**Background**

Small fabrication shops weld brackets, frames and seats in short runs and can't find enough welders. They need a six-axis robot arm for gas-shielded arc welding that works between a fixture's clamps and carries its own wire. Today, loose torch hoses catch on those clamps.

**Goals**

- Carry 4 kg at the tool flange, its centre of gravity up to 100 mm ahead and 50 mm aside.
- Reach 1.5 m from the waist's axis to the centre of the wrist.
- Swing through at least 300° at the waist. Move the three main axes at 110°/s and the wrist axes at 200°/s.
- Return to a point within 0.1 mm at the torch tip.
- Weld at 250 A, 60% duty, with 1.2 mm wire.
- Ahead of the elbow, leave no hose hanging where clamps can catch it.
- If the torch hits a fixture, stop before its neck bends.
- Hold still when power fails, let staff free one axis at a time, and know its position afterwards.

**Constraints**

- 800 a year; a middle-priced product.
- At most 230 kg complete, for a 250 kg hoist.
- Pedestal top 400 mm square; connections may overhang at the back.
- Tool flange to ISO 9409-1-63-4-M6.
- Wire on 200 mm basket spools to ISO 544, up to 80 mm wide; bought feeder of 4.6 kg.
- Existing 400 V controller in its own cabinet, with a size 16 B power plug and an M23 signal plug.
- Indoors, 5 to 45 °C, spatter and grinding dust; IP40.
- The maker is a machine builder with machining, sheet-metal, painting and assembly shops. It buys castings, forgings, mouldings, electronics and drive parts from regional suppliers.

**Design reasoning**

**What the shoulder can hold**

The stretched arm sets the size of everything behind it. I divide the reach into 160 mm from waist to shoulder, a lower arm of 590 mm, and an upper arm whose wrist centre lies 723 mm forward of the elbow and 200 mm above it. That last distance is √(723² + 200²) = 750 mm, so the sum is 1,500 mm.

My mass estimates are 21 kg for the lower arm, 15 for the elbow with its drives, 10 for the upper arm and 3 for the wrist. With the 4.6 kg feeder and the 4 kg payload, the sum of mass times lever about the shoulder is 39.5 kg·m, or about 390 Nm. The shoulder's cycloidal reducer is rated at 412 Nm. Its 1.2 kW motor gives 3.8 × 141 = 536 Nm before losses.

The forward step at the shoulder earns its place. With the shoulder over the waist and the lower arm 160 mm longer, the 36.6 kg beyond the elbow would add 36.6 × 9.81 × 0.16 = 57 Nm, and the reducer would be overloaded.

The elbow holds about 115 Nm at worst against a rated 240. The waist carries no weight in its turning direction. I estimate the stretched arm at 50 kg·m², so 250 Nm gives 5 rad/s² and reaches 110°/s in 0.4 s.

**A clear way for the hose**

A torch hose outside the forearm would lie at least 80 mm from the roll axis, outside the gear case. The roll's 310° would then need 0.43 m of slack, hanging among the clamps. So the hose goes through the middle: from the feeder behind the elbow, through a guide of 50 mm bore in axis 4, beside axis 5, and through the 40 mm bore of the tool flange. The wrist is therefore held from one side only. A fork would close the hose's path.

The motors of axes 5 and 6 would be simplest on the wrist, but each is about 145 mm long with its angle head. I lay them inside the upper arm and drive the wrist by toothed belts. The bend belt turns a hollow strain-wave reducer of ratio 80:1, which gives 81:1 here because its circular spline is the output. The turn drive passes through its centre to a mitre pair, a 16:1 planetary reducer and a ring gear on the flange.

At the bend axis, the payload's 4 × 9.81 × 0.3 = 12 Nm and the wrist's own 3 Nm make 15 Nm, against 22 rated. Roll sees about 17 Nm when the wrist is bent square, as the one-sided upper arm and an offset payload add some 8 Nm at right angles to those 15; its gearhead gives 8.8 × 84/34 = 21.7 Nm. Turn needs 4 × 9.81 × 0.05 = 2 Nm and has 3 × 56/18 = 9.3 Nm.

The waist has the same cable problem. With a solid reducer on the axis, cables round the 288 mm drum would need 0.85 m of slack for 340°. A hollow reducer lets the harness rise through a plastic tube along the axis. Its motor stands beside it and drives it through a 20:80 gear pair.

Play matters most at the last gears, as the resolvers sit on the motors. The reducers of axes 4 and 6 slide 0.2 mm each way in oblong seats until their final mesh has no play, and are then screwed tight through plugged holes. The planetary's own 3 arcmin remains. Divided by 3.1 at the ring gear, it moves a tip 110 mm off the axis by 0.03 mm. A strain-wave set would avoid this, but none of the same torque fits beside the hose.

**Iron behind the elbow, aluminium beyond**

Another 3 kg at the wrist, 1.35 m from the shoulder, costs 40 Nm, about twice the margin left there. So the elbow housing, upper arm, wrist and covers are sand-cast A356. The base, frame and lower arm are ductile iron, which is stiffer and tough enough for the stop lugs. At 800 a year, patterns and cores pay, and they give hollow links without welding and straightening. Castings need draft, openings for their cores, and 3 mm or so of stock at the faces that are milled.

The lower arm is a box with 8 mm walls and two openings for its core. Near its upper end it is 90 by 41 mm; there the elbow's peak of 610 Nm over about 36 cm³ gives some 17 MPa.

Gears and shafts are turned from 42CrMo4, and the gears are hobbed and induction hardened. Brackets are laser-cut sheet, and the cable loop's guard is welded from it. Motors, reducers, bearings, seals and belts are bought.

Stops back up the controller. Axes 2 to 5 meet polyurethane sleeves on steel pins; axis 6 has no stop. At the waist, a 14 mm pin under the frame meets a padded lug in the base at 171.5°. In a crash the pin bends and spares the lug, but renewing it means lifting the robot off its base.

**Current, gas and the occasional blow**

At 60% duty, 250 A heats like 194 A. The torch hose carries eight conductors of 6 mm², so 194/48 = 4 A/mm². They are crimped in a brass pin, laid round the gas hose. The neck's cone draws into that pin, and laminate and ceramic pieces insulate the housing and the nozzle.

A rigid torch would bend at the first mistake. I put a bought, sprung mount behind it that trips at 15 Nm and opens the stop circuit. The tip lies 284 mm from the mount's pivot, so about 53 N square to that line trips it. That puts some 15 MPa into the 20 by 14 mm copper neck where it leaves the nut.

The spool stands on the frame and turns with the waist, so its weight never loads the shoulder. A felt brake keeps it from running on.

**Building and mending it**

The waist reducer goes under the frame first, then the base is bolted to it from below and the unit is set on its plate. The lower arm, the finished elbow, the upper arm and the wrist follow outwards. The elbow and gear-cover castings are warmed for the roll bearings: each seat is bored 0.08 mm under the 100 mm ring. At 60 °C aluminium gains about 0.04 mm on steel, so the seats stay tight.

The wrist's harness plugs in behind the elbow cover and is replaced alone. The loop's guard goes on from below, once the main harness is in. The torch hose is threaded in from the front.

**Against the brief**

- Payload: met at rated torque on the other five axes; at the shoulder, to be confirmed by weighing the links. It has only about 20 Nm to spare, and a torch hose of about a kilogram, a metre out, takes half of that. Links 5% heavier than my estimates would use up the rest. Each kilogram of hose pack hung at the feeder takes 3.5 Nm of it, so a bought spring balancer, delivered with the robot, carries the pack. It needs a beam or post over the cell.
- Reach: met, 1,500 mm.
- Swing: met, 340°.
- Speed: met. At the asked speeds the busiest motors are the bend's, at 200/6 × 81 = 2,700 rpm, and the shoulder's, at 2,585. Their rated power and torque correspond to about 3,000 rpm.
- Repeatability of 0.1 mm: to be tested.
- Welding duty: conductors sized; temperature to be tested.
- No hanging hose ahead of the elbow: missed along the upper arm. From its root to the wrist, about 0.6 m of hose runs open beside the arm, near the roll axis. This run needs a smooth cover on the upper arm. How near the wrist the cover can reach has to be tried, and each 100 g of it takes about 1 Nm from the shoulder's margin. A short cable loop under the gear case stands nearly 60 mm out from the elbow housing, where a clamp could hook it. A steel tray with a rim therefore closes it in from below, ahead and both sides, though not right at the housing: there the cable comes out 10 to 14 mm above the rim, and a thin clamp could still get under it. The tray's sides must rise there past the cable, clear of the lower arm. With its lug the tray weighs 0.2 kg and takes about 1.5 Nm of the same margin. Hose and loop are both to be tested among real clamps. The price is a hose that twists up to 270° in about a metre and bends tightly at the ends of the wrist's range. The controller keeps the sum of roll and turn within those 270° each way, and hose and harnesses are wear parts.
- Collision: to be tested on the mount and its switch. A push straight towards the mount's pivot doesn't tip it, so there the goal is missed: the mount must also yield along its axis and open its switch, at a force to be worked out from the neck's strength. It is missed at full speed too. The mount tilts 8°, which is 40 mm at the tip, but from 110°/s the stretched arm runs on 1.92²/(2 × 15) = 0.12 rad, or 0.18 m at the wrist, even with the waist's peak 750 Nm. Either the mount must give way further, or the controller must slow the arm near fixtures, to a speed not yet worked out.
- Power failure: every motor has a spring-applied brake, six buttons behind the base free one axis each, and a battery keeps the turn counts. Release needs 24 V from the cabinet, and on the mains alone nobody could free a person pinned when they fail. So a bought 24 V buffer module with a battery of 1.2 Ah, delivered with the robot, goes into the cabinet and keeps the release line live, also with the main switch off. A brake takes 0.4 A, so the battery can hold one free for up to 3 hours. A freed shoulder or elbow drops under the arm's weight, so a yellow sign right under the buttons says to prop or sling the arm first. To be tested.
- Mass: met on estimate, 204 kg with plate, torch, feeder and spool; to be weighed.
- Pedestal: met; the plate is 370 by 346 mm and the connector box overhangs behind.
- Tool flange, spool and sockets: met, to the given standards.
- IP40, spatter and 5 to 45 °C: to be tested, above all at the cable entries. At axis 4, IP40 is missed: round the hose guide a gap of (69 − 52)/2 = 8.5 mm leads into the upper arm, where under 1 mm is allowed. A split seal round the cables must close the opening in the arm's root.
- 800 a year: the processes suit it.
- Middle price: not costed; suppliers' prices for castings and drive parts have to be added up first.

**A bare hose and a straight blow**

The cover for the upper arm's hose, the tray's higher sides, the seal in the arm's root and a mount that yields along its axis aren't in the model that follows. All of them hold up release, as does the stop from full speed, because needs of the brief hang on them.

design.py (build123d, millimetres) builds the pieces and their assembly, and ends with product, the parts list, where each made piece names the folder of its shop programs. Its other words: bodies: what moves as one, the first standing still; joins: how the copies of a body hold; joints: a tree, each at 0 in the pose drawn; holds_by: the pair that keeps a setting, or hand, or load; stops: copies that meet at the end of a range; couples: gears, screws, belts and cables; springs: their two ends; cables: drawn only; order: each copy with the way it comes from, and how far; show: about six seconds of the product at work; stands: false if it is held, hung or bolted down; mounted: what a wall, door or bench holds; flexes: a piece that bends as the hinge; yearly: how many are made in a year; spec: the ratings, loads, sizes and flows of such a product; turn: leaves its place by turning; drives: what moves each axis; tools: tool points with their payload; harnesses: wires and cables with their ends, holds and runs, cut to length. Part 1 of 5:

FILE: design.py
"""Six-axis arc welding robot with a hollow wrist: 4 kg payload, 1.5 m reach.

Each link is drawn in its own frame with the robot at zero: -y is forward, z is up, and the origin lies on the link's axis.
"""
import math
from dataclasses import dataclass, replace
from functools import cache
from types import SimpleNamespace as Sizes

from build123d import *


RIGHT, LEFT, BACK, FRONT, UP, DOWN = (1, 0, 0), (-1, 0, 0), (0, 1, 0), (0, -1, 0), (0, 0, 1), (0, 0, -1)

# ---- Axes
SHOULDER_Y, SHOULDER_Z = -160, 453
LOWER_ARM_L, ROLL_Z, WRIST_Y, FLANGE_Y = 590, 200, -723, -200
POSE = {"waist": 5, "shoulder": -32, "elbow": 37, "roll": 0, "bend": 37, "turn": 0}
LIMITS = {"waist": (-170, 170), "shoulder": (-90, 150), "elbow": (-100, 80), "roll": (-155, 155), "bend": (-135, 135), "turn": (-200, 200)}

# ---- Shop standards
DRAFT, END_DRAFT, STOCK, LEAD_IN = 1.5, 1.2, 3, 0.6
SLIP, PILOT_PLAY, BOND = 0.04, 0.15, 0.15  # play on the diameter of a shaft, of a large pilot, and of a glued seat
LIGHT_PRESS, PRESS, SOFT_PRESS = 0.01, 0.06, 0.08  # interference at bearings, in metal, and in plastic
ALLOY_PRESS = 0.08  # a large bearing goes into its warmed aluminium casting, and stays tight when that runs warm
FLAT_DEPTH, MOTOR_FLAT, PULLEY_FLAT, MITRE_FLAT = 0.5, 18, 6, 9  # the flats under the set screws of pulleys and mitre gears: depth and lengths
PIN_OVER, REAMER_UNDER = 0.015, 0.02  # a hardened pin of class m6, and the undersize reamer for its seat
PITCH = {3: 0.5, 4: 0.7, 5: 0.8, 6: 1, 8: 1.25, 10: 1.5, 12: 1.75, 15: 1, 16: 2}
CLEAR = {3: 3.4, 4: 4.5, 5: 5.5, 6: 6.6, 8: 9, 10: 11, 12: 13.5, 16: 18}
CAP_HEAD = {3: (5.5, 2.5), 4: (7, 3), 5: (8.5, 4), 6: (10, 5), 8: (13, 6), 10: (16, 8), 12: (18, 10)}  # ISO 4762: head, key
WASHER = (6.4, 12, 1.6)  # ISO 7089 M6
O_RING, PILOT_SEAL_Z = 1.5, -6
EDGE_BREAK = 0.3  # on the cut edges that a hand meets
SLOT_TRAVEL = 0.75  # of two dowels, the second stands in a slot that points at the first and leaves it so much room each way
SHIM = 0.5  # laminated, peeled at assembly to take up the stack at a bearing
NOTCH_W, NOTCH_DEPTH = 3, 1.5  # sync marks: at each axis two of them line up at zero, where the turn counters are set

# ---- Floor plate and base
PLATE, PLATE_T = (370, 346), 20
FOOT_W, FOOT_T, FOOT_BOLTS = 304, 23, 260
DRUM_D, DRUM_H, BASE_WALL = 288, 172, 14
BOX_W, BOX_H, BOX_Y = 222, 160, 250  # connector box behind the drum
DECK_LOW, DECK_TOP = 97, 117
WELL_D, STOP_R, WAIST_PIN, WAIST_PIN_SEAT = 260, 119.5, (14, 75), 35  # a tough stop pin, which bends in a crash and is then renewed
WAIST_LUG_W, WAIST_LUG_TOP, WAIST_PAD, WAIST_PAD_Z = 15, 156, (13, 20, 5), 145  # the lug that it meets, with a pad on each flank

# ---- Frame
DISC_D, DISC_LOW, DISC_TOP = 300, 175, 215
GEAR_ROOF = 201
HEAD_D, HEAD_LEFT, HEAD_RIGHT, MOTOR_2_X = 166, -45, 36, 24
TOWER = [(196, -148, -62, -52, 62), (222, -170, -65, -51, 61), (285, -229, -70, -46, 52), (380, -237, -75, -44, 47), (450, -241, -79, -42, 33)]  # z, y, y, x, x
WINDOW_X, WINDOW_Z = (-22, 28), (296, 378)
SHOULDER_STOP = Sizes(pin=20, length=55, seat=26, sleeve=50)  # each stop is a pin in a polyurethane sleeve, met 3 to 5 degrees past the range
EYE, EYE_X = (-108, 538), 19
HOOD = [(-184, -84, 14), (-200, 95, 40), (-140, 142, 40), (-25, 142, 10), (-25, 62, 10), (-72, 52, 25), (-98, -46, 12)]
HOOD_H, HOOD_SLOT = 46, (-143, 42)
COVER_WALL = 4.5

# ---- Lower arm
BEAM = [(15, -120, -80, 60), (100, -120, -71, 58), (185, -123, -68, 56), (270, -127, -70, 53), (355, -131, -74, 50),
        (435, -134, -79, 48), (510, -136, -95, 45), (585, -138, -102, 43)]  # z, x, x, half depth
BEAM_WALL, BEAM_CROWN = 8, 4
HUB_2 = Sizes(z=0, d=136, outer=-122, floor=-106, recess=106)
HUB_3 = Sizes(z=LOWER_ARM_L, d=98, outer=-140, floor=-125, recess=82)
CORE_WINDOWS = (232, 394)
DAMPER_AT, DAMPER = (-106, -52, 386), (46, 56, 12)
SADDLES = [(-130, 0, 200), (-142, 0, 450)]
SADDLE_PITCH, SADDLE_T, ARM_HOSE_D = 32, 2, 12

# ---- Elbow housing
ELBOW = [(-97, 8, 16), (-46, -72, 16), (48, -72, 16), (108, -24, 16), (108, 146, 20), (-97, 146, 16)]  # y, z, radius
ELBOW_LEFT, ELBOW_RIGHT, ELBOW_WALL, MOTOR_3_X = -66, 95, 7, 3
COVER_X, BULGE_X, CROWN_X = 130, 143, 158
BULGE = [(-68, 0, 18), (-42, -64, 18), (46, -64, 18), (88, -28, 18), (88, 52, 22), (-54, 52, 18)]
CROWN = [(-52, -4, 10), (-32, -52, 10), (38, -52, 10), (62, -26, 10), (62, 28, 10), (-42, 28, 10)]
GEARCASE_D, LOBE_D, LOBE_Z = 160, 52, 68
GEARCASE_BACK, GEARCASE_FLOOR, GEARCASE_FACE, GEAR_COVER_Y, GEAR_BOSS_Y = -68, -85, -112, -130, -144
FEEDER_Z = 150
HOSE_ENTRY = (36, 84)  # y, z
LOOP_HOLES = [(-40, 50), (68, 46)]  # x, z
LOOP_GUARD = Sizes(left=-51, right=81, back=-98, front=-162, seat=10, rim=36, corner=25, t=1.5)  # a tray round the cable loop, clear of the lower arm's lugs
GROMMET_D, ENTRY_D = 26, 30
ELBOW_STOP, ELBOW_STOP_HOLES = Sizes(pin=16, length=55, seat=31, sleeve=30), [(85, 103), (-81, 19)]  # y, z
ELBOW_STOP_BOSS = ELBOW_STOP.seat + 8
WRIST_STOP = Sizes(pin=8, length=26, seat=10, sleeve=18)
ROLL_STOP_R, ROLL_STOP_ANGLE, ROLL_STOP_SPREAD, BEND_STOP_R = 61, 264, 8, 66

# ---- Upper arm
ROOT_D, ROOT_BACK, ROOT_FRONT, ROOT_PCD, ROOT_BORE, ROOT_PILOT = 108, -162, -232, 88, 72, 78
ARM = [(-165, 43, 115, 52), (-300, 43, 115, 50), (-574, 43, 115, 46), (-612, 59, 115, 46), (-660, 59, 115, 45), (-720, 61, 104, 44)]  # y, x, x, half height
ARM_WALL, ARM_SIDE, ARM_MOUTH = 5, 112, 68
SIDE_COVER = [(-646, -166, 44, 50, 119), (-410, -168, 45, 48, 127), (-300, -167, 48, 49, 138)]  # y, y, half heights, x of the crown
BARREL_D, BARREL_IN, BARREL_SEAT, BARREL_OUT, BARREL_PCD = 100, 59, 67, 109, 91
MOTOR_PLATE_X, ARM_BRACKET_AT = 82, (57, -232, 24)
GUIDE_D, GUIDE_BORE, GUIDE_L, BUSH_Y, BUSH_L = 52, 50, 290, -229, 28  # hose guide in axis 4
MOTOR_PLATE, MOTOR_PLATE_SCREWS = (44, 64, 3), (28, 54)

# ---- Wrist
WRIST_HUB_D, WRIST_IN, WRIST_OUT, WRIST_FLOOR, WRIST_CAP_PCD = 96, 22, 58, 49, 70
RING_D, RING_BACK, RING_FLOOR, RING_FACE, RING_FLANGE, RING_CASE_D = 84, -111, -118, -145, 14, 70
NOSE_D, NOSE_END, NOSE_FLANGE = 78, -180, 8
NOSE_SCREWS = [(38, 32), (24, 37), (38, -32), (24, -37), (-44, 0)]  # x, z
FLANGE_D, FLANGE_BORE, FLANGE_PCD = 80, 40, 63  # tool flange to ISO 9409-1-63-4-M6

# ---- Bought drives
MOTOR_90 = Sizes(side=90, length=165, flange=10, cap=37, pilot=80, pcd=100, screw=6, shaft=19, reach=35, key=6, box=35)
MOTOR_80 = Sizes(side=80, length=135, flange=10, cap=36, pilot=70, pcd=90, screw=6, shaft=14, reach=28, key=5, box=58)
MOTOR_40 = Sizes(side=40, length=100, flange=5, cap=24, pilot=30, pcd=46, screw=3, shaft=8, reach=23, key=0, box=0)
RV_1 = Sizes(flange=222, body=188, pcd=206, screw=8, thick=20, back=10, out=DISC_LOW - DECK_TOP, carrier=168, out_pcd=136, out_screw=12, pilot=96, screws=12, out_screws=6)
RV_2 = Sizes(flange=159, body=135, pcd=147, screw=6, thick=17, back=25, out=34, carrier=118, out_pcd=84, out_screw=10, pilot=40, screws=16, out_screws=9)
RV_3 = Sizes(flange=133, body=113, pcd=123, screw=5, thick=16, back=24, out=34, carrier=94, out_pcd=66, out_screw=8, pilot=40, screws=16, out_screws=9)
WAVE_4 = Sizes(flange=74, body=54, pcd=66, thick=5, length=40)
WAVE_5 = Sizes(flange=80, output=60, pcd=74, out_pcd=50, thick=12, shaft=25, screws=8)
PLANET_6 = Sizes(body=28, length=62, ears=42, thick=3)

# ---- Gears and belts
WAIST_GEARS = Sizes(module=1.5, wheel=80, pinion=20, width=12)
ROLL_GEARS = Sizes(module=1.5, wheel=84, pinion=34, width=14)
TURN_GEARS = Sizes(module=1, wheel=56, pinion=18, width=10)
BACKLASH, MITRE_TEETH = 0.06, 20
# The last meshes of axes 4 and 6 are set free of play: each reducer slides in an oblong seat until both flanks bear, and is then screwed tight
# through plugged holes in the cover. The lapping of each pair is left out
MESH_SET, MESH_TRAVEL = 0.16, 0.2
MOTOR_1_X, ROLL_DROP, TURN_X = (g.module * (g.wheel + g.pinion) / 2 - closer for g, closer in ((WAIST_GEARS, 0), (ROLL_GEARS, MESH_SET), (TURN_GEARS, MESH_SET)))
MOTOR_4_Z = ROLL_Z - ROLL_DROP
WAIST_GEAR_Z, ROLL_GEAR_Y, TURN_GEAR_Y, CENTRE_GEAR_PCD = 187, -96, -122, 68
PULLEY_TEETH, PULLEY_D, PULLEY_W, GROOVE_W, GROOVE_DEPTH = 24, 37, 8, 3.2, 2.2  # HTD 5M
PULLEY_5_X, PULLEY_6_X, BELT_W, BELT_PITCH, BELT_5, BELT_6 = 86, 95, 6, 5, 475, 825
MOTOR_5_Y, MOTOR_6_Y = (WRIST_Y + (length - PULLEY_TEETH * BELT_PITCH) / 2 for length in (BELT_5, BELT_6))
ROLL_BEARING, TURN_BEARING, CROSS_BEARING = (80, 100, 10), (50, 66, 8), (8, 16, 5)
WAIST_SEAL, ROLL_SEAL, BEND_SEAL, TURN_SEAL = (45, 58, 7), (85, 100, 9), (60, 68, 4), (55, 63, 5)
RETAINER_D, RETAINER_BORE, RETAINER_PCD = 128, 94, 116

# ---- Sheet pieces
SHEET, BRACKET_W, BRACKET_FOOT, BRACKET_HOLES = 3, 20, 40, (18, 32)
LONG_BRACKET, SHORT_BRACKET = 70, 34
PANEL, PANEL_Z = (212, 148), 82
BOARD, BOARD_AT, BOARD_HOLES, STANDOFF = (130, 66, 1.6), (-22, 26), [(u, v) for u in (-60, 0, 60) for v in (-28, 28)], 10
POWER_AT, SIGNAL_AT, BATTERY_AT = (-28, -36), (50, -36), (68, 24)
POWER_HOLES, SIGNAL_HOLES, BATTERY_HOLES = (103, 32), (19.8, 19.8), 58  # size 16 B housing; M23 flange
BUTTONS, BUTTON_HOLE = [(u, 27) for u in (-46, -30, -14, 14, 30, 46)], 11  # on the board: a brake release for each axis, sunk behind the plate
SIGN_AT, SIGN = (-22, 22), (100, 30, 1)  # outside, under the buttons
SHELF_X, SHELF_T, SHELF_Y, SHELF_HOLES, FEEDER_Y, FEEDER_HOLES = -8, 6, 74, (50, 30), 190, (70, 110)

# ---- Spool
SPOOL_AT, SPOOL_D, SPOOL_W, SPOOL_BORE = (180, 112, 345), 200, 80, 51
SPOOL_HUB_D, SPOOL_DRIVE_R, SPOOL_DRIVE_D = 50, 44.5, 10  # for the bore of 50.5 and the drive hole of ISO 544
HOLDER_X, HOLDER_T, HOLDER_W, HOLDER_TOP = 166, 6, 70, 430
WIRE_ARM = Sizes(reach=150, drop=70, width=48)  # behind the spool, an arm of the holder carries the gland that grips the wire's liner
GLAND, WIRE_LINER_D = Sizes(thread=16, pitch=1.5, shank=8, height=25), 8  # cable gland to EN 62444

# ---- Torch: heights count from the tool flange
ADAPTER_T, MOUNT_D, MOUNT_END, BODY_D, BODY_END, NUT_END, NECK_START = 14, 72, 97, 52, 133, 173, 179
BOOT_D, BOOT_L, BOOT_RIBS, BOOT_WALL, BOOT_NECK, BOOT_BORE = 94, 48, 3, 2, 75.6, MOUNT_D - 0.4
BOOT_CLAMP, BOOT_BEAD = (BOOT_NECK - 0.3, BOOT_NECK + 1, 2.5), 1  # a band at each end, behind a bead
PIVOT_Z, PIVOT_D, MOUNT_TILT = 42, 46, 8  # the collision mount gives way about this ball
NECK_D, NECK_WALL, NECK_SOCKET, NECK_LEAD, NECK_R, NECK_ANGLE, NECK_TAIL = 20, 3, 48, 4, 60, 50, 64
PIN_D, PIN_TAIL, PIN_START, PIN_END, SLEEVE_D, GAS_BORE = 32, 62, 88, 122, 35, 8  # the live pin and its insulator
CONE, CONE_START, FERRULE_START, FERRULE_END = (13, 17), 108, 100, 151  # the neck's seat, which carries the current
SPIGOT_D, SPIGOT_START, NUT_THREAD, COLLAR_D = 42, 82, 42, 35
NECK_THREAD, NOZZLE_THREAD, DIFFUSER_D, HOLDER_WEB, HOLDER_END = 15, 22, 12, 5, 15
HOLDER_GRIP, NOZZLE_SEAT, NOZZLE_L, DIFFUSER_L = 24, 7, 46, 31


# ======== Ways of drawing

def facing(way, at=(0, 0, 0)):
    """The plane through a point that looks one way."""
    return Plane(at, x_dir=UP if way[0] and way[1] else BACK if way[0] else RIGHT, z_dir=way)


def toward(way, at=(0, 0, 0), turn=0):
    """The place of a piece whose own z axis points that way."""
    return facing(way, at).location * Rot(0, 0, turn)


def point(place, at=(0, 0, 0)):
    return list((place * Pos(at)).position)


def way_of(place, way=UP):
    return list((Vector(point(place, way)) - place.position).normalized())


def polar(r, angle):
    return r * math.cos(math.radians(angle)), r * math.sin(math.radians(angle))


def spots(way, at, points):
    return [tuple(facing(way, at).from_local_coords(p)) for p in points]


def ring(way, at, pcd, count, start=0):
    return spots(way, at, [polar(pcd / 2, start + 360 * k / count) for k in range(count)])


def grid(way, at, w, h):
    return spots(way, at, [(i * w / 2, j * h / 2) for i, j in ((-1, -1), (1, -1), (1, 1), (-1, 1))])


def rounded(corners):
    """A flat face through corners (u, v) or (u, v, radius)."""
    turns = []
    for before, corner, after in zip([corners[-1], *corners], corners, [*corners[1:], corners[0]]):
        here, r = Vector(corner[:2]), sum(corner[2:])
        a, b = (Vector(before[:2]) - here).normalized(), (Vector(after[:2]) - here).normalized()
        half = math.radians(a.get_angle(b)) / 2
        turns.append([here + a * r / math.tan(half), here + (a + b).normalized() * (r / math.sin(half) - r), here + b * r / math.tan(half)] if r else [here])
    edges = []
    for turn, following in zip(turns, [*turns[1:], turns[0]]):
        if len(turn) == 3:
            edges.append(Edge.make_three_point_arc(*turn))
        edges.append(Edge.make_line(turn[-1], following[0]))
    face = Face(Wire(edges))
    return face if face.normal_at().Z > 0 else rounded(corners[::-1])


def oblong(u0, u1, v0, v1, r=0):
    return rounded([(u0, v0, r), (u1, v0, r), (u1, v1, r), (u0, v1, r)])


def disc(d, u=0, v=0):
    return Face(Wire.make_circle(d / 2, Plane((u, v, 0))))


def long_hole(width, u0, u1):
    """A slot between two centres on the u axis."""
    r = width / 2
    return Face(Wire([Edge.make_three_point_arc((u0, r), (u0 - r, 0), (u0, -r)), Edge.make_line((u0, -r), (u1, -r)),
                      Edge.make_three_point_arc((u1, -r), (u1 + r, 0), (u1, r)), Edge.make_line((u1, r), (u0, r))]))


def inset(face, by):
    return Face(face.outer_wire().offset_2d(-by))


def pear(d0, v0, d1, v1):
    """Two circles on the v axis, the first above the second, and the tangents between them."""
    lean = math.degrees(math.asin((d0 - d1) / 2 / (v0 - v1)))
    (a, b), (c, d) = polar(d0 / 2, -lean), polar(d1 / 2, -lean)
    return Face(Wire([Edge.make_three_point_arc((a, v0 + b), (0, v0 + d0 / 2), (-a, v0 + b)), Edge.make_line((-a, v0 + b), (-c, v1 + d)),
                      Edge.make_three_point_arc((-c, v1 + d), (0, v1 - d1 / 2), (c, v1 + d)), Edge.make_line((c, v1 + d), (a, v0 + b))]))


def prism(plane, face, start, end):
    return Solid.extrude(plane.offset(start) * face, plane.z_dir * (end - start))


def drafted(plane, face, *heights, edge=0, draft=DRAFT):
    """A cast block that narrows from a parting plane to each height, with rounded edges there."""
    with BuildPart() as block:
        for height in heights:
            sketch = plane * face if height > 0 else Plane(plane.origin, plane.x_dir, -plane.z_dir) * Face(face.outer_wire().mirror(Plane.XZ))
            way = plane.z_dir * math.copysign(1, height)
            extrude(sketch if sketch.normal_at().dot(way) > 0 else -sketch, abs(height), taper=draft)
            if edge:
                fillet(block.faces().sort_by(Axis(plane.origin, way))[-1].edges(), edge)
    return block.part


def turned(profile, way=UP, at=(0, 0, 0)):
    """A body of revolution from points (diameter, height) or (diameter, height, radius)."""
    section = Plane.XZ * rounded([(p[0] / 2, *p[1:]) for p in profile])
    return toward(way, at) * Solid.revolve(section, 360, Axis.Z)


def rod(d, start, end, way=UP, at=(0, 0, 0)):
    return Solid.make_cylinder(d / 2, end - start, facing(way, at).offset(start))


def barrel(d, start, end, way, pull, at=(0, 0, 0), edge=4):
    """A cast drum that lies in the parting plane: its ends are shallow roofs, for draft."""
    rise = d / 2 * math.tan(math.radians(END_DRAFT))
    low, high, r = start - rise - 0.2, end + rise + 0.2, edge + rise / 2
    roof = drafted(Plane(at, way, pull), oblong(start - rise, end + rise, -d, d), d / 2 + 2, -d / 2 - 2, draft=END_DRAFT)
    return (roof & turned([(0, low), (d, low, r), (d, high, r), (0, high)], way, at)).solid()


def section(u0, u1, v0, v1, r, draft=DRAFT):
    """A rounded section of a link, widest at its parting v = 0. r: the corner radii at u0 and at u1."""
    low, high = (abs(v) * math.tan(math.radians(draft)) for v in (v0, v1))
    return rounded([(u0, 0, 60), (u0 + low, v0, r[0]), (u1 - low, v0, r[1]), (u1, 0, 60), (u1 - high, v1, r[1]), (u0 + high, v1, r[0])])


def blend(part, body, r):
    """Adds a body to the piece being built, with a fillet where they meet."""
    before = part.part
    add(body)
    fillet(new_edges(before, body, combined=part.part), r)


@dataclass
class Cut:
    """A machined feature. It opens toward way at each point of at, and goes depth into the metal."""
    kind: str  # face, pocket, backface, bore, seat (a bore that fits), spot (a flat-bottomed drilling), slot (for a dowel), notch, drill, ream or tap
    name: str
    way: tuple
    at: list
    size: object  # a diameter; (width, height, corner radius) for a face or pocket; a slot's width; a notch's run (u, v)
    depth: float = 0
    above: float = 0  # metal that stands over the mouth
    cored: float = 0  # the hole that is there already
    through: bool = False
    lead: float = LEAD_IN

    @property
    def drilled(self):
        return self.depth + (0 if self.through else 3 * PITCH[self.size] if self.kind == "tap" else self.kind == "ream")

    @property
    def pilot(self):
        return self.size - PITCH[self.size] if self.kind == "tap" else round(self.size - 0.2, 1)

    def outline(self):
        w, h, r = self.size
        return oblong(-w / 2, w / 2, -h / 2, h / 2, r)

    def room(self, at):
        d, top, floor = self.size, self.above, -self.depth
        if self.kind in ("face", "pocket"):
            return prism(facing(self.way, at), self.outline(), floor, top)
        if self.kind == "slot":
            return prism(facing(self.way, at), long_hole(d, -SLOT_TRAVEL, SLOT_TRAVEL), floor, top)
        if self.kind == "notch":
            run = Vector(d)
            return prism(Plane(toward(self.way, at, math.degrees(math.atan2(run.Y, run.X)))), long_hole(NOTCH_W, 0, run.length), floor, top)
        wall = [(d, top), (d, floor)]
        if self.kind == "seat" and self.lead:
            wall = [(d + 2 * self.lead, 0), (d, -self.lead), (d, floor)]
        elif self.drilled > self.depth:
            wall += [(self.pilot, floor), (self.pilot, -self.drilled)]
        return turned([(0, wall[0][1]), *wall, (0, wall[-1][1])], self.way, at)


def machine(cuts):
    """Takes the machined features out of the piece being built."""
    for cut in cuts:
        add([cut.room(at) for at in cut.at], mode=Mode.SUBTRACT, clean=False)


def shifted(points, way, by):
    return [tuple(Vector(p) + Vector(way) * by) for p in points]


def sync_mark(way, centre, outer, inner, angle, above=0):
    """A notch in a face, from one radius in to another."""
    return Cut("notch", "sync mark", way, spots(way, centre, [polar(outer, angle)]), polar(inner - outer, angle), NOTCH_DEPTH, above)


def oblong_seat(name, at, along, d, depth):
    """Bored twice, so that a reducer can slide toward its wheel."""
    return Cut("seat", name, FRONT, [*shifted([at], along, -MESH_TRAVEL), *shifted([at], along, MESH_TRAVEL)], d, depth, lead=0.3)


def bracket_screws(place):
    return [tuple((place * Pos(x, 0, 0)).position) for x in BRACKET_HOLES]


# ======== Base

FOOT_HOLES = grid(UP, (0, 0, 0), FOOT_BOLTS, FOOT_BOLTS)
LOCATORS = [(-FOOT_BOLTS / 2, -85, 0), (FOOT_BOLTS / 2, -85, 0)]
DECK_SCREWS = ring(DOWN, (0, 0, DECK_LOW), RV_1.out_pcd, RV_1.out_screws)
PANEL_HOLES = [(u, v) for u in (-99, 0, 99) for v in (-68, 68)]
BASE_BRACKET = toward(DOWN, (10, 95, DECK_LOW))
EARTH_AT, EARTH_WAY = (-50, 95, DECK_LOW), (0.6, -1, 0)
WAIST_PADS = [Pos(side * WAIST_LUG_W / 2, STOP_R + 0.5, DECK_LOW) * Rot(0, -side * DRAFT, 0) * toward((side, 0, 0), (0, 0, WAIST_PAD_Z - DECK_LOW)) for side in (-1, 1)]
CABLE_WAY = Cut("bore", "cable way", UP, [(0, 0, DECK_TOP - 5)], 44, DECK_TOP - DECK_LOW, cored=36)  # its lower edge is broken
BASE_CUTS = [
    Cut("face", "underside", DOWN, [(0, 50, 0)], (FOOT_W + 10, 420, 0), above=2 * STOCK),
    Cut("spot", "screw seats", DOWN, DECK_SCREWS, 22, above=STOCK),
    Cut("spot", "bracket and earth seats", DOWN, [tuple((BASE_BRACKET * Pos(BRACKET_FOOT / 2, 0)).position), *shifted([EARTH_AT], EARTH_WAY, 12)], 46, above=STOCK),
    Cut("drill", "foot bolts", DOWN, FOOT_HOLES, CLEAR[16], FOOT_T + 2, through=True),
    Cut("ream", "first locator", DOWN, LOCATORS[:1], 10, 14),
    Cut("slot", "second locator", DOWN, LOCATORS[1:], 10, 14),
    Cut("drill", "carrier screws", DOWN, DECK_SCREWS, CLEAR[12], DECK_TOP - DECK_LOW + STOCK, through=True),
    Cut("tap", "cable bracket and earth", DOWN, [*bracket_screws(BASE_BRACKET), EARTH_AT], 5, 10),
    Cut("face", "rim", UP, [(0, 0, DRUM_H)], (DRUM_D + 10, DRUM_D + 10, 0), above=STOCK),
    Cut("bore", "deck", UP, [(0, 0, DECK_TOP)], 180, above=STOCK, cored=36),
    Cut("seat", "carrier pilot", UP, [(0, 0, DECK_TOP)], RV_1.pilot, 5, cored=36),
    CABLE_WAY,
    Cut("spot", "washer seats", UP, shifted(FOOT_HOLES, UP, FOOT_T), 32, above=4),
    sync_mark(UP, (0, 0, DRUM_H), 148, 138, -90),
    Cut("face", "panel seat", BACK, [(0, BOX_Y, BOX_H / 2)], (BOX_W + 10, BOX_H + 10, 0), above=7),
]
DECK_FIXTURE = Cut("drill", "fixture holes", UP, ring(UP, (0, 0, DECK_TOP - 4), 216, 4, 45), 8, DECK_TOP - DECK_LOW, through=True)
PANEL_THREADS = Cut("tap", "panel screws", BACK, spots(FRONT, (0, BOX_Y, PANEL_Z), PANEL_HOLES), 5, 11)


@cache
def base_skin():
    parting, top = Plane.XY.offset(-STOCK), DRUM_H + STOCK
    with BuildPart() as skin:
        add(drafted(parting, oblong(-FOOT_W / 2, FOOT_W / 2, -FOOT_W / 2, FOOT_W / 2, 20), FOOT_T + STOCK + 2, edge=2))
        blend(skin, turned([(0, 0), (DRUM_D, 0), (DRUM_D - 7, top), (0, top)]), 4)
        add(drafted(parting, oblong(-BOX_W / 2, BOX_W / 2, 40, BOX_Y + 2 * STOCK, 11), BOX_H + STOCK, edge=5))
        add(drafted(parting, oblong(-31, 31, -DRUM_D / 2 - 4.5, -131, 6), top + STOCK, draft=1.1))  # pad of the rating plate
        well = turned([(0, DECK_TOP + STOCK), (172, DECK_TOP + STOCK), (176, DECK_TOP - 4, 3), (WELL_D - 4, DECK_TOP - 4, 5), (WELL_D, top + 1), (0, top + 1)])
        stop_lug = drafted(Plane.XY.offset(DECK_LOW), oblong(-WAIST_LUG_W / 2, WAIST_LUG_W / 2, STOP_R - 7.5, 138, 2), WAIST_LUG_TOP - DECK_LOW)
        add(well - stop_lug, mode=Mode.SUBTRACT)
    return skin.part


@cache
def base_room():
    half = BOX_W / 2 - BASE_WALL - 5
    with BuildPart() as room:
        add(prism(Plane.XZ, oblong(-half, half, 20, BOX_H - 16, 8), -BOX_Y - 12, -60))
        add(rod(DRUM_D - 4, DECK_LOW - STOCK, DRUM_H), mode=Mode.SUBTRACT)
        add(turned([(0, -10), (DRUM_D - 2 * BASE_WALL, -10), (DRUM_D - 2 * BASE_WALL - 4, DECK_LOW - STOCK, 5), (36, DECK_LOW - STOCK), (36, DECK_TOP + 8), (0, DECK_TOP + 8)]))
    return room.part


def make_base():
    with BuildPart() as base:
        add(base_skin())
        add(base_room(), mode=Mode.SUBTRACT)
        machine([*BASE_CUTS, DECK_FIXTURE, PANEL_THREADS])
    return base.part


# ======== Frame

def on_shoulder(x):
    return x, SHOULDER_Y, SHOULDER_Z


MOTOR_1_AT = (MOTOR_1_X, 0, DISC_TOP)
STOP_PIN_AT = (0, -STOP_R, DISC_LOW)
BUFFER_AT = spots(RIGHT, on_shoulder(-55), [polar(125, sum(LIMITS["shoulder"]) / 2 - 90)])[0]  # opposite the middle of the range
SHOULDER_MARK, ELBOW_MARK = 130, -84  # angles of the sync marks
HOOD_SCREWS = [(-100, -14, DISC_TOP), (-42, 131, DISC_TOP), (-66, 65, DISC_TOP)]
HOLDER_SCREWS = [(62, SPOOL_AT[1] + 8, DISC_TOP), (62, SPOOL_AT[1] - 22, DISC_TOP), (96, SPOOL_AT[1] - 22, DISC_TOP)]
WAIST_BRACKET = toward(UP, (-21, 0, DISC_TOP), 180)
REAR_BRACKET = toward(UP, (16, 94, DISC_TOP), -90)
FRAME_CUTS = [
    Cut("face", "underside", DOWN, [(0, 0, DISC_LOW)], (DISC_D + 10, DISC_D + 10, 0), above=7),
    Cut("seat", "waist reducer", DOWN, [(0, 0, DISC_LOW)], RV_1.body, GEAR_ROOF - DISC_LOW, cored=40),
    Cut("tap", "waist reducer screws", DOWN, ring(DOWN, (0, 0, DISC_LOW), RV_1.pcd, RV_1.screws, 180 / RV_1.screws), 8, 17),
    Cut("ream", "stop pin", DOWN, [STOP_PIN_AT], WAIST_PIN[0], WAIST_PIN_SEAT),
    sync_mark(DOWN, (0, 0, DISC_LOW), 153, 141, 90),
    Cut("face", "top of the disc", UP, [(0, 55, DISC_TOP)], (DISC_D + 10, 200, 0), above=5.4),
    Cut("pocket", "hood seat", UP, [(-118, -48, DISC_TOP)], (70, 40, 11), above=8),
    Cut("seat", "waist seal", UP, [(0, 0, DISC_TOP)], WAIST_SEAL[1], WAIST_SEAL[2] + 2, cored=40),
    Cut("bore", "cable tube", UP, [(0, 0, DISC_TOP - 9)], 50, 6, cored=40),
    Cut("seat", "waist motor", UP, [MOTOR_1_AT], MOTOR_80.pilot, 4),
    Cut("bore", "waist pinion", UP, shifted([MOTOR_1_AT], DOWN, 4), 36, 11),
    Cut("tap", "waist motor screws", UP, ring(UP, MOTOR_1_AT, MOTOR_80.pcd, 4, 45), 6, 8),
    Cut("tap", "hood and brackets", UP, HOOD_SCREWS + bracket_screws(WAIST_BRACKET) + bracket_screws(REAR_BRACKET), 5, 9),
    Cut("tap", "spool holder", UP, HOLDER_SCREWS, 8, 12),
    Cut("bore", "shoulder reducer face", LEFT, [on_shoulder(HEAD_LEFT)], HEAD_D + 4, above=STOCK, cored=100),
    Cut("seat", "shoulder reducer", LEFT, [on_shoulder(HEAD_LEFT)], RV_2.body, RV_2.back + 2, cored=100),
    Cut("tap", "shoulder reducer screws", LEFT, ring(LEFT, on_shoulder(HEAD_LEFT), RV_2.pcd, RV_2.screws, 180 / RV_2.screws), 6, 15),
    Cut("bore", "buffer seat", LEFT, [BUFFER_AT], SHOULDER_STOP.sleeve, above=STOCK),
    Cut("ream", "buffer pin", LEFT, [BUFFER_AT], SHOULDER_STOP.pin - REAMER_UNDER, SHOULDER_STOP.seat),
    sync_mark(LEFT, on_shoulder(HEAD_LEFT), 86, 81, -SHOULDER_MARK),
    Cut("pocket", "flat for the calibration tool", LEFT, [(HEAD_LEFT, SHOULDER_Y - HEAD_D / 2 - 4, SHOULDER_Z + 10)], (14, 20, 4.5), 9),
    Cut("bore", "shoulder motor recess", RIGHT, [on_shoulder(MOTOR_2_X)], 128, above=24, cored=70),
    Cut("seat", "shoulder motor", RIGHT, [on_shoulder(MOTOR_2_X)], MOTOR_90.pilot, 5, cored=70),
    Cut("tap", "shoulder motor screws", RIGHT, ring(RIGHT, on_shoulder(MOTOR_2_X), MOTOR_90.pcd, 4, 45), 6, 12),
    Cut("drill", "lifting eye", RIGHT, [(EYE_X + 12, *EYE)], 20, 12, through=True),
]
GREASE_WAYS = Cut("drill", "grease ways", UP, [(side * 64, -57, DISC_TOP + 4) for side in (-1, 1)], 8.5, 25, through=True)
GREASE_THREADS = Cut("tap", "grease plugs", UP, GREASE_WAYS.at, 10, 15)
# Grease goes into axes 2 and 3 at the hub, passes through the reducer, and leaves with the air on the motor's side
SHOULDER_OUTLET = Cut("drill", "grease outlet", BACK, shifted([on_shoulder(-9)], BACK, HEAD_D / 2 + 1), GREASE_WAYS.size, 35, through=True)
SHOULDER_OUTLET_THREAD = replace(GREASE_THREADS, way=BACK, at=SHOULDER_OUTLET.at)
EYE_OUTLINE = [(-205, 510, 3), (-95, 480, 3), (EYE[0] + 28, EYE[1] + 32, 21)]


@cache
def frame_skin():
    with BuildPart() as skin:
        add(barrel(DISC_D, DISC_LOW - 2.5, DISC_TOP + 2, UP, RIGHT, edge=7))
        loft([Plane((0, 0, z), BACK, DOWN) * section(y0, y1, x0, x1, (9, 9)) for z, y0, y1, x0, x1 in TOWER], ruled=True)
        add(drafted(Plane.YZ, disc(HEAD_D + 2, SHOULDER_Y, SHOULDER_Z), HEAD_RIGHT, HEAD_LEFT - STOCK, edge=4))
        add(drafted(Plane.YZ.offset(EYE_X), rounded(EYE_OUTLINE), 12, edge=2))
        add(drafted(Plane.YZ, rounded([(-232, 288, 3), (-178, 224, 3), (-140, 200, 3), (-205, 288, 3)]), 4, -4, edge=2))  # rib under the window
        add(drafted(Plane.YZ, oblong(-182, -135, 200, 226, 5), 7, -7, edge=3))  # boss over the waist's sync mark
        add(drafted(Plane.YZ.offset(57), oblong(-132, -68, 192, 234, 18), 16, draft=45))  # blend of the tower's foot into the disc
        add(drafted(Plane.YZ.offset(-30), disc(44, *BUFFER_AT[1:]), BUFFER_AT[0] - STOCK + 30))  # boss of the buffer
    return skin.part


@cache
def frame_rooms():
    with BuildPart() as window:
        add(prism(Plane.XZ, oblong(*WINDOW_X, *WINDOW_Z, 6), 60, 250))
        pocket = rounded([(-205, 310, 4), (-205, 285, 8), (-155, 232, 8), (-90, 232, 8), (-90, 310, 4)])
        add(prism(Plane.YZ, pocket, WINDOW_X[0] + 2, WINDOW_X[1] - 2))
    head = turned([(0, -55), (128, -55), (128, -21, 4), (100, -21), (100, 2, 6), (70, 2), (70, 45), (0, 45)], RIGHT, on_shoulder(0))
    gears = turned([(0, 160), (180, 160), (180, GEAR_ROOF - STOCK, 5), (40, GEAR_ROOF - STOCK), (40, 228), (0, 228)])
    return [window.part, head, gears]


def make_frame():
    with BuildPart() as frame:
        add(frame_skin())
        add(frame_rooms(), mode=Mode.SUBTRACT)
        machine([*FRAME_CUTS, GREASE_WAYS, GREASE_THREADS, SHOULDER_OUTLET, SHOULDER_OUTLET_THREAD])
    return frame.part


HOOD_TOP = DISC_TOP + HOOD_H
HOOD_BRACKET = toward(UP, (HOOD_SLOT[0] + 8, 2, HOOD_TOP))
HOOD_CUTS = [
    Cut("face", "rim", DOWN, [(-112, 30, DISC_TOP)], (190, 240, 0), above=2),
    Cut("pocket", "bracket seat", UP, [(HOOD_SLOT[0] + 28, 2, HOOD_TOP)], (52, 30, 7), above=2),
    Cut("bore", "screw seats", UP, shifted(HOOD_SCREWS, UP, HOOD_H), 10, 8, above=2),
    Cut("drill", "screws", DOWN, HOOD_SCREWS, CLEAR[5], HOOD_H - 8, through=True),
    Cut("tap", "bracket screws", UP, bracket_screws(HOOD_BRACKET), 5, 9),
]


@cache
def cable_hood_skin():
    return drafted(Plane.XY.offset(DISC_TOP - 2), rounded(HOOD), HOOD_H + 3.5, edge=5, draft=2)


@cache
def cable_hood_room():
    roof = HOOD_TOP + 1 - COVER_WALL
    with BuildPart() as room:
        add(drafted(Plane.XY.offset(DISC_TOP - 4), inset(rounded(HOOD), COVER_WALL), roof - DISC_TOP + 4, edge=3, draft=2))
        add(prism(Plane.YZ, oblong(78, 120, DISC_TOP - 10, roof - 2, 6), -40, -20))  # mouth for the harness
        add(prism(Plane.XY, oblong(HOOD_SLOT[0] - 15, HOOD_SLOT[0] + 15, HOOD_SLOT[1] - 24, HOOD_SLOT[1] + 24, 14), roof - 5, HOOD_TOP + 5))
        add(prism(Plane.XZ, rounded([(-128, DISC_TOP - 4), (-204, DISC_TOP - 4), (-204, DISC_TOP + 24), (-178, DISC_TOP + 24)]), -20, 90))  # the tip is cut away underneath
        add([rod(17, -12, HOOD_H, UP, at) for at in HOOD_SCREWS], mode=Mode.SUBTRACT)
        add(prism(Plane.XY, oblong(-126, -80, -8, 12, 6), HOOD_TOP - 16, HOOD_TOP), mode=Mode.SUBTRACT)
    return room.part


def make_cable_hood():
    with BuildPart() as hood:
        add(cable_hood_skin())
        add(cable_hood_room(), mode=Mode.SUBTRACT)
        machine(HOOD_CUTS)
    return hood.part


# ======== Lower arm

HUB_2_X, HUB_3_X = HEAD_LEFT - RV_2.out, ELBOW_LEFT - RV_3.out
# The two lower lugs meet the shoulder's buffer. The elbow's two buffers meet the upper rear lug and the middle lug.
STOP_LUGS = [(-54, -80, -48, 62, 98), (-54, 48, 80, 62, 124), (-54, -53, -28, 440, 474), (-69, 34, 66, 452, 500)]  # x, y, y, z, z
LUG_FACING, MIDDLE_LUG = 2.5, Sizes(x=-69, half=14, low=492, top=520)


def hub_cuts(hub, x, rv):
    return [
        Cut("bore", "reducer face", RIGHT, [(x, 0, hub.z)], rv.body + 7, above=10),
        Cut("seat", "carrier pilot", RIGHT, [(x, 0, hub.z)], rv.pilot, 5),
        Cut("drill", "carrier screws", RIGHT, ring(RIGHT, (x, 0, hub.z), rv.out_pcd, rv.out_screws), CLEAR[rv.out_screw], x - hub.floor, through=True),
        Cut("bore", "screw recess", LEFT, [(hub.floor, 0, hub.z)], hub.recess, above=hub.floor - hub.outer + 3),
        Cut("tap", "grease plug", LEFT, [(hub.floor, 0, hub.z)], 10, x - hub.floor - 5, through=True),
    ]


SADDLE_SCREWS = [p for at in SADDLES for p in ring(LEFT, at, SADDLE_PITCH, 2)]
LOWER_ARM_CUTS = [
    Cut("bore", "stop lugs", RIGHT, [(x - LUG_FACING, (y0 + y1) / 2, (z0 + z1) / 2) for x, y0, y1, z0, z1 in STOP_LUGS[:3]], 70, above=LUG_FACING),
    Cut("bore", "room for the reducer's flange", RIGHT, [(-70, 0, 0)], RV_2.flange + 5, above=14, cored=RV_2.flange - 12),
    sync_mark(RIGHT, (STOP_LUGS[0][0] - LUG_FACING, 0, 0), 80, 96, SHOULDER_MARK),
    sync_mark(RIGHT, (MIDDLE_LUG.x, 0, LOWER_ARM_L), 101, 86, ELBOW_MARK, 0.5),
    *hub_cuts(HUB_2, HUB_2_X, RV_2),
    *hub_cuts(HUB_3, HUB_3_X, RV_3),
    *[Cut("bore", "saddle pad", LEFT, [at], 56, above=STOCK) for at in SADDLES],
    Cut("tap", "saddle screws", LEFT, SADDLE_SCREWS[:2], 6, 12),
    Cut("tap", "saddle screws", LEFT, SADDLE_SCREWS[2:], 6, 12),
]
LOWER_ARM_HOLES = [
    Cut("drill", "fixture holes", LEFT, [at for z in CORE_WINDOWS for at in grid(LEFT, (-135, 0, z + 6), 26, 26)], 5, 20, through=True),
    Cut("tap", "damper screw", FRONT, [DAMPER_AT], 6, 12, through=True),
]


@cache
def lower_arm_skin():
    with BuildPart() as skin:
        loft([Plane.XY.offset(z) * section(x0, x1, -h, h, (8, 8), BEAM_CROWN) for z, x0, x1, h in BEAM])
        for hub, x in ((HUB_2, HUB_2_X), (HUB_3, HUB_3_X)):
            add(barrel(hub.d, hub.outer, x + STOCK, RIGHT, BACK, (0, 0, hub.z), edge=6))
        for x, y0, y1, z0, z1 in STOP_LUGS:
            add(drafted(Plane.XZ.offset(-min(y0, y1, key=abs)), oblong(x - 32, x, z0, z1, 9), math.copysign(y1 - y0, -y0), edge=4))
        add(drafted(Plane.XZ, oblong(MIDDLE_LUG.x - 34, MIDDLE_LUG.x, MIDDLE_LUG.low, MIDDLE_LUG.top, 4), MIDDLE_LUG.half, -MIDDLE_LUG.half, edge=2))
        for x, _, z in SADDLES:
            add(drafted(Plane.XZ, oblong(x - STOCK, x + 16, z - 12, z + 12, 4), 23, -23, edge=2))
        x, y, z = DAMPER_AT
        add(drafted(Plane.XZ.offset(40), oblong(x - 21, x + 21, z - 27, z + 27, 6), -y - 40))
    return skin.part


@cache
def lower_arm_room():
    with BuildPart() as room:
        loft([Plane.XY.offset(z) * section(x0 + BEAM_WALL, x1 - BEAM_WALL, BEAM_WALL - h, h - BEAM_WALL, (4, 4), BEAM_CROWN) for z, x0, x1, h in BEAM[1:-1]])
        for z in CORE_WINDOWS:
            add(prism(Plane.YZ, oblong(-21, 21, z - 36, z + 36, 19), -100, -60))
    return room.part


def make_lower_arm():
    with BuildPart() as arm:
        add(lower_arm_skin())
        add(lower_arm_room(), mode=Mode.SUBTRACT)
        machine(LOWER_ARM_CUTS + LOWER_ARM_HOLES)
    return arm.part


# ======== Elbow housing and its covers

def on_roll(y):
    return 0, y, ROLL_Z


ELBOW_COVER_HOLES = [(-85, 133), (-85, 14), (96, 133), (97, 66), (6, 135)]  # y, z
ELBOW_COVER_SCREWS = spots(RIGHT, (ELBOW_RIGHT, 0, 0), ELBOW_COVER_HOLES)
GEAR_COVER_SCREWS = spots(FRONT, on_roll(GEARCASE_FACE), [*(polar(73, a) for a in (-35, 15, 65, 115, 165, 215)), (-11, -143), (11, -143)])
GEAR_COVER_DOWELS = spots(FRONT, on_roll(GEARCASE_FACE), [polar(73, -10), polar(73, 190)])
MOTOR_4_AT = (0, GEARCASE_FLOOR, MOTOR_4_Z)
ELBOW_STOPS = spots(RIGHT, (ELBOW_LEFT, 0, 0), ELBOW_STOP_HOLES)
RETAINER_SCREWS = ring(FRONT, on_roll(GEARCASE_FLOOR), RETAINER_PCD, 6)
SHELF_SCREWS = grid(UP, (SHELF_X, SHELF_Y, FEEDER_Z), *SHELF_HOLES)
ELBOW_BRACKET = toward(LEFT, (ELBOW_LEFT, HOSE_ENTRY[0] - 15, HOSE_ENTRY[1] + 2), 180)
ROLL_BRACKET = toward(UP, (33, -2, FEEDER_Z), 180)
LOOP_SEATS, TOP_SEAT, ENTRY_SEAT = [(x, -95, z) for x, z in LOOP_HOLES], (62, 30, 144), (ELBOW_LEFT + 3.5, *HOSE_ENTRY)
GUARD_SCREWS = [(x, -104, LOOP_GUARD.seat) for x in (-10, 30)]
ELBOW_CUTS = [
    Cut("face", "cover seat", RIGHT, [(ELBOW_RIGHT, 5, 37)], (220, 230, 0), above=STOCK),
    Cut("bore", "elbow motor face", RIGHT, [(MOTOR_3_X, 0, 0)], 119, above=STOCK, cored=60),
    Cut("seat", "elbow motor", RIGHT, [(MOTOR_3_X, 0, 0)], MOTOR_80.pilot, 5, cored=60),
    Cut("tap", "elbow motor screws", RIGHT, ring(RIGHT, (MOTOR_3_X, 0, 0), MOTOR_80.pcd, 4, 45), 6, 12),
    Cut("tap", "cover screws", RIGHT, ELBOW_COVER_SCREWS, 5, 13),
    Cut("pocket", "reducer and bracket face", LEFT, [(ELBOW_LEFT, 0, 18)], (160, 196, 11), above=STOCK),
    Cut("seat", "elbow reducer", LEFT, [(ELBOW_LEFT, 0, 0)], RV_3.body, RV_3.back + 2, cored=90),
    Cut("tap", "elbow reducer screws", LEFT, ring(LEFT, (ELBOW_LEFT, 0, 0), RV_3.pcd, RV_3.screws, 180 / RV_3.screws), 5, 16),
    Cut("bore", "buffer seats", LEFT, ELBOW_STOPS, ELBOW_STOP.sleeve + 2, above=STOCK),
    Cut("ream", "buffer pins", LEFT, ELBOW_STOPS, ELBOW_STOP.pin - REAMER_UNDER, ELBOW_STOP.seat),
    sync_mark(LEFT, (-62, 0, 0), 93, 82, -ELBOW_MARK, 0.5),
    Cut("bore", "grommet seat", LEFT, [ENTRY_SEAT], ENTRY_D + 5, above=4),
    Cut("bore", "harness entry", LEFT, [ENTRY_SEAT], ENTRY_D, 11),
    Cut("face", "gear cover seat", FRONT, [(0, GEARCASE_FACE, 160)], (170, 250, 0), above=7),
    Cut("bore", "wheel chamber", FRONT, [on_roll(GEARCASE_FACE)], 133, GEARCASE_FLOOR - GEARCASE_FACE, cored=86),
    Cut("bore", "pinion chamber", FRONT, [(0, GEARCASE_FACE, MOTOR_4_Z)], WAVE_4.flange + 2, GEARCASE_FLOOR - GEARCASE_FACE, cored=48),
    Cut("seat", "rear roll bearing", FRONT, [on_roll(GEARCASE_FLOOR)], ROLL_BEARING[1] - ALLOY_PRESS, ROLL_BEARING[2], cored=86),
    Cut("bore", "locknut room", FRONT, [on_roll(GEARCASE_FLOOR + ROLL_BEARING[2])], 95, 12, cored=86),
    replace(oblong_seat("roll reducer", MOTOR_4_AT, UP, WAVE_4.body, WAVE_4.length + 1), cored=48),
    Cut("tap", "retainer screws", FRONT, RETAINER_SCREWS, 4, 9),
    Cut("tap", "roll reducer screws", FRONT, ring(FRONT, MOTOR_4_AT, WAVE_4.pcd, 4, 45), 4, 9),
    Cut("tap", "gear cover screws", FRONT, GEAR_COVER_SCREWS, 5, 13),
    Cut("ream", "gear cover dowels", FRONT, GEAR_COVER_DOWELS, 6, 8),
    Cut("bore", "grommet seats", FRONT, LOOP_SEATS, GROMMET_D + 5, above=17),
    Cut("bore", "cable loop", FRONT, LOOP_SEATS, GROMMET_D, 11),
    Cut("face", "loop guard seat", DOWN, [(10, -109, LOOP_GUARD.seat)], (80, 26, 0), above=STOCK + 1),
    Cut("tap", "loop guard screws", DOWN, GUARD_SCREWS, 5, 12),
    Cut("pocket", "shelf pad", UP, [(0, 42, FEEDER_Z)], (110, 130, 11), above=STOCK),
    Cut("tap", "shelf screws", UP, SHELF_SCREWS, 6, 12, through=True),
    Cut("bore", "grommet seat", UP, [TOP_SEAT], GROMMET_D + 5, above=6),
    Cut("bore", "wrist cable", UP, [TOP_SEAT], GROMMET_D, 9),
    Cut("tap", "wrist cable bracket", UP, bracket_screws(ROLL_BRACKET), 5, 12, through=True),
    Cut("tap", "arm hose bracket", LEFT, bracket_screws(ELBOW_BRACKET), 5, 12, through=True),
]
ELBOW_OUTLET = replace(SHOULDER_OUTLET, way=DOWN, at=[(-28, -20, -71.5)])
ELBOW_OUTLET_THREAD = replace(GREASE_THREADS, way=DOWN, at=ELBOW_OUTLET.at)


def gearcase(grow=0):
    return pear(GEARCASE_D + 2 * grow, ROLL_Z, LOBE_D + 2 * grow, LOBE_Z)


@cache
def elbow_housing_skin():
    with BuildPart() as skin:
        add(drafted(Plane.YZ, rounded(ELBOW), ELBOW_RIGHT + STOCK))
        add(drafted(Plane.YZ, rounded(ELBOW), ELBOW_LEFT + 3, edge=8))
        add(drafted(Plane.YZ, disc(RV_3.flange + 7), ELBOW_LEFT - STOCK))
        add(drafted(Plane.YZ, oblong(-24, 26, 73, 100, 6), ELBOW_LEFT - STOCK))  # pad of the hose bracket
        add([drafted(Plane.YZ.offset(-50), disc(28, *at), ELBOW_LEFT - STOCK + 50) for at in (*ELBOW_STOP_HOLES, (-66, 15))])  # bosses of the buffers, and a web to the front one
        add(drafted(Plane.YZ, oblong(-12, 98, 130, FEEDER_Z + STOCK, 5), 42, -44, edge=2))  # pad of the feeder shelf
        add(drafted(Plane.YZ.offset(-20), rounded([(-12, -60, 5), (4, -90, 7), (36, -90, 7), (46, -60, 5)]), -42, edge=3))  # lug under the reducer
        add(drafted(Plane.YZ, oblong(-111, -92, LOOP_GUARD.seat - STOCK, 30, 5), 42, -22, edge=2))  # lug of the loop's guard
        add(prism(Plane.XZ, oblong(-45, 75, 0, 120, 8), -108.5, -104))  # flat for a label on the back
        add(drafted(Plane.YZ, oblong(-111, -90, 84, 122, 9), 88, edge=5))  # buttress of the gear case
        ends = drafted(Plane.YZ, oblong(GEARCASE_FACE - 6, GEARCASE_BACK + 2, 0, 300), 90, -90)
        add(prism(Plane.XZ, gearcase(), 50, 130) & ends)
    return skin.part

@cache
def elbow_housing_rooms():
    with BuildPart() as room:
        add(drafted(Plane.YZ, inset(rounded(ELBOW), ELBOW_WALL), ELBOW_RIGHT + 12, ELBOW_LEFT + 3 + ELBOW_WALL, edge=4))
        add(prism(Plane.YZ, rounded([(-64, 64, 60), (-64, -80), (64, -80), (64, 64, 60)]), -80, -34), mode=Mode.SUBTRACT)
        add(prism(Plane.YZ, rounded([(-55, 55, 52), (-55, -80), (55, -80), (55, 55, 52)]), -34, MOTOR_3_X + STOCK), mode=Mode.SUBTRACT)
        add(rod(RV_3.flange + 4, -80, -40, RIGHT), mode=Mode.SUBTRACT)
        add(prism(Plane.XZ, gearcase(-1), -GEARCASE_BACK, 130), mode=Mode.SUBTRACT)
        add([rod(18, -24, 20, RIGHT, at) for at in ELBOW_COVER_SCREWS], mode=Mode.SUBTRACT)
        add([rod(28, 0, ELBOW_STOP_BOSS, RIGHT, at) for at in ELBOW_STOPS], mode=Mode.SUBTRACT)
        add(turned([(0, -76), (106, -76), (106, -43, 3), (90, -43), (90, -15, 6), (60, -15), (60, 20), (0, 20)], RIGHT))
        add(turned([(0, 58), (86, 58), (86, 88), (126, 88, 4), (126, 124), (0, 124)], FRONT, on_roll(0)))
        add(turned([(0, 58), (48, 58), (48, 89), (68, 89, 4), (68, 123), (0, 123)], FRONT, (0, 0, MOTOR_4_Z)))
    return room.part


def make_elbow_housing():
    with BuildPart() as housing:
        add(elbow_housing_skin())
        add(elbow_housing_rooms(), mode=Mode.SUBTRACT)
        machine([*ELBOW_CUTS, ELBOW_OUTLET, ELBOW_OUTLET_THREAD])
    return housing.part


COVER_GRIP = 9
ELBOW_COVER_CUTS = [
    Cut("face", "rim", LEFT, [(ELBOW_RIGHT, 5, 37)], (220, 230, 0), above=2),
    Cut("drill", "screws", LEFT, ELBOW_COVER_SCREWS, CLEAR[5], COVER_GRIP, through=True),
    Cut("bore", "screw notches", RIGHT, shifted(ELBOW_COVER_SCREWS, RIGHT, COVER_GRIP), 22, above=COVER_X - ELBOW_RIGHT - COVER_GRIP + 1),
]


@cache
def elbow_cover_skin():
    rim = Plane.YZ.offset(ELBOW_RIGHT - 2)
    with BuildPart() as skin:
        add(drafted(rim, inset(rounded(ELBOW), 2.5), COVER_X - rim.origin.X, edge=8, draft=7))
        loft([rim * rounded(BULGE), Plane.YZ.offset(BULGE_X) * rounded([(0.95 * y, 0.93 * z, r - 3) for y, z, r in BULGE]), Plane.YZ.offset(CROWN_X) * rounded(CROWN)], ruled=True)
        add(drafted(Plane.YZ.offset(COVER_X - 2), disc(46, -25, 92), 24, edge=2, draft=12))  # boss for a hose support
    return skin.part


@cache
def elbow_cover_room():
    rim = Plane.YZ.offset(ELBOW_RIGHT - 4)
    with BuildPart() as room:
        add(drafted(rim, inset(rounded(ELBOW), 2.5 + COVER_WALL), COVER_X - COVER_WALL - rim.origin.X, edge=4, draft=7))
        add([turned([(0, -10), (27, -10), (31, 40), (0, 40)], RIGHT, at) for at in ELBOW_COVER_SCREWS], mode=Mode.SUBTRACT)
        loft([plane * rounded([(wide * y, high * z, r - less) for y, z, r in corners]) for plane, corners, wide, high, less in (
            (rim, BULGE, 0.93, 0.92, 4), (Plane.YZ.offset(BULGE_X - 2), BULGE, 0.88, 0.84, 7), (Plane.YZ.offset(CROWN_X - COVER_WALL), CROWN, 0.94, 0.93, 2))], ruled=True)
    return room.part


def make_elbow_cover():
    with BuildPart() as cover:
        add(elbow_cover_skin())
        add(elbow_cover_room(), mode=Mode.SUBTRACT)
        machine(ELBOW_COVER_CUTS)
    return cover.part


def make_loop_guard():
    g = LOOP_GUARD
    outside, room = (rounded([(g.left + t, g.back + 3 * t), (g.right - t, g.back + 3 * t), (g.right - t, g.front + t, g.corner - t), (g.left + t, g.front + t, g.corner - t)])
                     for t in (0, g.t))
    with BuildPart() as guard:
        add(prism(Plane.XY, outside, g.seat - g.t, g.rim))
        add(prism(Plane.XY, room, g.seat, g.rim + 5), mode=Mode.SUBTRACT)
        machine([Cut("drill", "screws", DOWN, shifted(GUARD_SCREWS, DOWN, g.t), CLEAR[5], g.t, through=True)])
    return guard.part


# The roll bearings stand back to back: the cover's shoulder and the retainer lie between their outer rings, and the locknut draws the inner rings together
FRONT_BEARING_Y, GEAR_COVER_GRIP = -128, 15
ROLL_STOP_AT = spots(FRONT, on_roll(GEAR_BOSS_Y), [polar(ROLL_STOP_R, ROLL_STOP_ANGLE)])[0]
ROLL_KEY_WAYS = ring(FRONT, (0, GEAR_COVER_Y, MOTOR_4_Z), WAVE_4.pcd, 4, 45)
OIL_PLUG_AT = (0, GEAR_COVER_Y + 2, 84)
GEAR_COVER_CUTS = [
    Cut("face", "joint face", BACK, [(0, GEARCASE_FACE, 160)], (170, 250, 0), above=2),
    Cut("bore", "shoulder", BACK, [on_roll(GEARCASE_FACE)], RETAINER_BORE, 7, cored=84),
    Cut("bore", "pinion hub", BACK, [(0, GEARCASE_FACE, MOTOR_4_Z)], 36, 11),
    Cut("ream", "first dowel", BACK, GEAR_COVER_DOWELS[:1], 6, 9),
    Cut("slot", "second dowel", BACK, GEAR_COVER_DOWELS[1:], 6, 9),
    Cut("drill", "screws", BACK, GEAR_COVER_SCREWS, CLEAR[5], GEARCASE_FACE - GEAR_COVER_Y, through=True),
    Cut("face", "boss", FRONT, [on_roll(GEAR_BOSS_Y)], (130, 150, 0), above=2),
    Cut("seat", "front roll bearing and seal", FRONT, [on_roll(GEAR_BOSS_Y)], ROLL_BEARING[1] - ALLOY_PRESS, FRONT_BEARING_Y + ROLL_BEARING[2] - GEAR_BOSS_Y, cored=84),
    Cut("ream", "buffer pin", FRONT, [ROLL_STOP_AT], WRIST_STOP.pin - REAMER_UNDER, WRIST_STOP.seat),
    sync_mark(FRONT, on_roll(GEAR_BOSS_Y), 62, 54, 0),
    Cut("drill", "ways for the key", BACK, shifted(ROLL_KEY_WAYS, BACK, GEARCASE_FACE - GEAR_COVER_Y), 4.2, GEARCASE_FACE - GEAR_COVER_Y, through=True),
    Cut("tap", "plugs of the ways for the key", FRONT, ROLL_KEY_WAYS, 5, 8),
    Cut("bore", "screw seats", FRONT, shifted(GEAR_COVER_SCREWS, FRONT, GEAR_COVER_GRIP), 10, above=5),
    Cut("bore", "plug seat", FRONT, [OIL_PLUG_AT], 16, above=3),
    Cut("tap", "grease plug", BACK, [(0, GEARCASE_FACE, OIL_PLUG_AT[2])], 10, GEARCASE_FACE - GEAR_COVER_Y, through=True),
]


@cache
def gear_cover_skin():
    joint = Plane.XZ.offset(-GEARCASE_FACE - 2)
    with BuildPart() as skin:
        add(drafted(joint, gearcase(), GEARCASE_FACE - GEAR_COVER_Y + 2, edge=3))
        blend(skin, drafted(joint, disc(130, 0, ROLL_Z), GEARCASE_FACE - GEAR_BOSS_Y + 4, draft=10), 3)
        add(drafted(joint, disc(22, ROLL_STOP_AT[0], ROLL_STOP_AT[2]), GEARCASE_FACE - GEAR_BOSS_Y + 3.5))  # boss of the buffer
        add(turned([(0, 108), (85, 108), (89, 148), (0, 148)], FRONT, on_roll(0)), mode=Mode.SUBTRACT)
    return skin.part


def make_gear_cover():
    with BuildPart() as cover:
        add(gear_cover_skin())
        machine(GEAR_COVER_CUTS)
    return cover.part


# ======== Upper arm

def on_bend(x):
    return x, WRIST_Y, 0


ROOT_HOLES = [polar(ROOT_PCD / 2, a) for a in range(60, 301, 48)]
ROOT_SCREWS = spots(BACK, (0, ROOT_BACK, 0), ROOT_HOLES)
SIDE_COVER_SCREWS = [(ARM_SIDE, y, side * z) for y, z in ((-634, 38), (-530, 40), (-425, 41), (-312, 42), (-178, 43)) for side in (-1, 1)]
PLATE_SCREWS = [p for y in (MOTOR_5_Y, MOTOR_6_Y) for p in grid(RIGHT, (MOTOR_PLATE_X, y, 0), *MOTOR_PLATE_SCREWS)]
ARM_BRACKET = toward(RIGHT, ARM_BRACKET_AT, -90)
BACKFACE_D, ROOT_LIP_D = 58, ROOT_BORE - 2
BEND_STOP_AT, TUNNEL_OUT = (BARREL_IN, WRIST_Y + BEND_STOP_R, 0), 105.5
ARM_FIXTURE = Cut("drill", "fixture holes", LEFT, [(ARM[0][1] - 1, y, z) for y in (-270, -500) for z in (-25, 25)], 5, ARM_WALL + 2, through=True)
ARM_BRACKET_THREADS = Cut("tap", "bracket screws", RIGHT, bracket_screws(ARM_BRACKET), 5, 8.5)
BUSH_THREAD = Cut("tap", "guide bush screw", LEFT, [(-ROOT_D / 2, BUSH_Y + BUSH_L / 2, 0)], 6, (ROOT_D - ROOT_BORE) / 2 + 1, through=True)
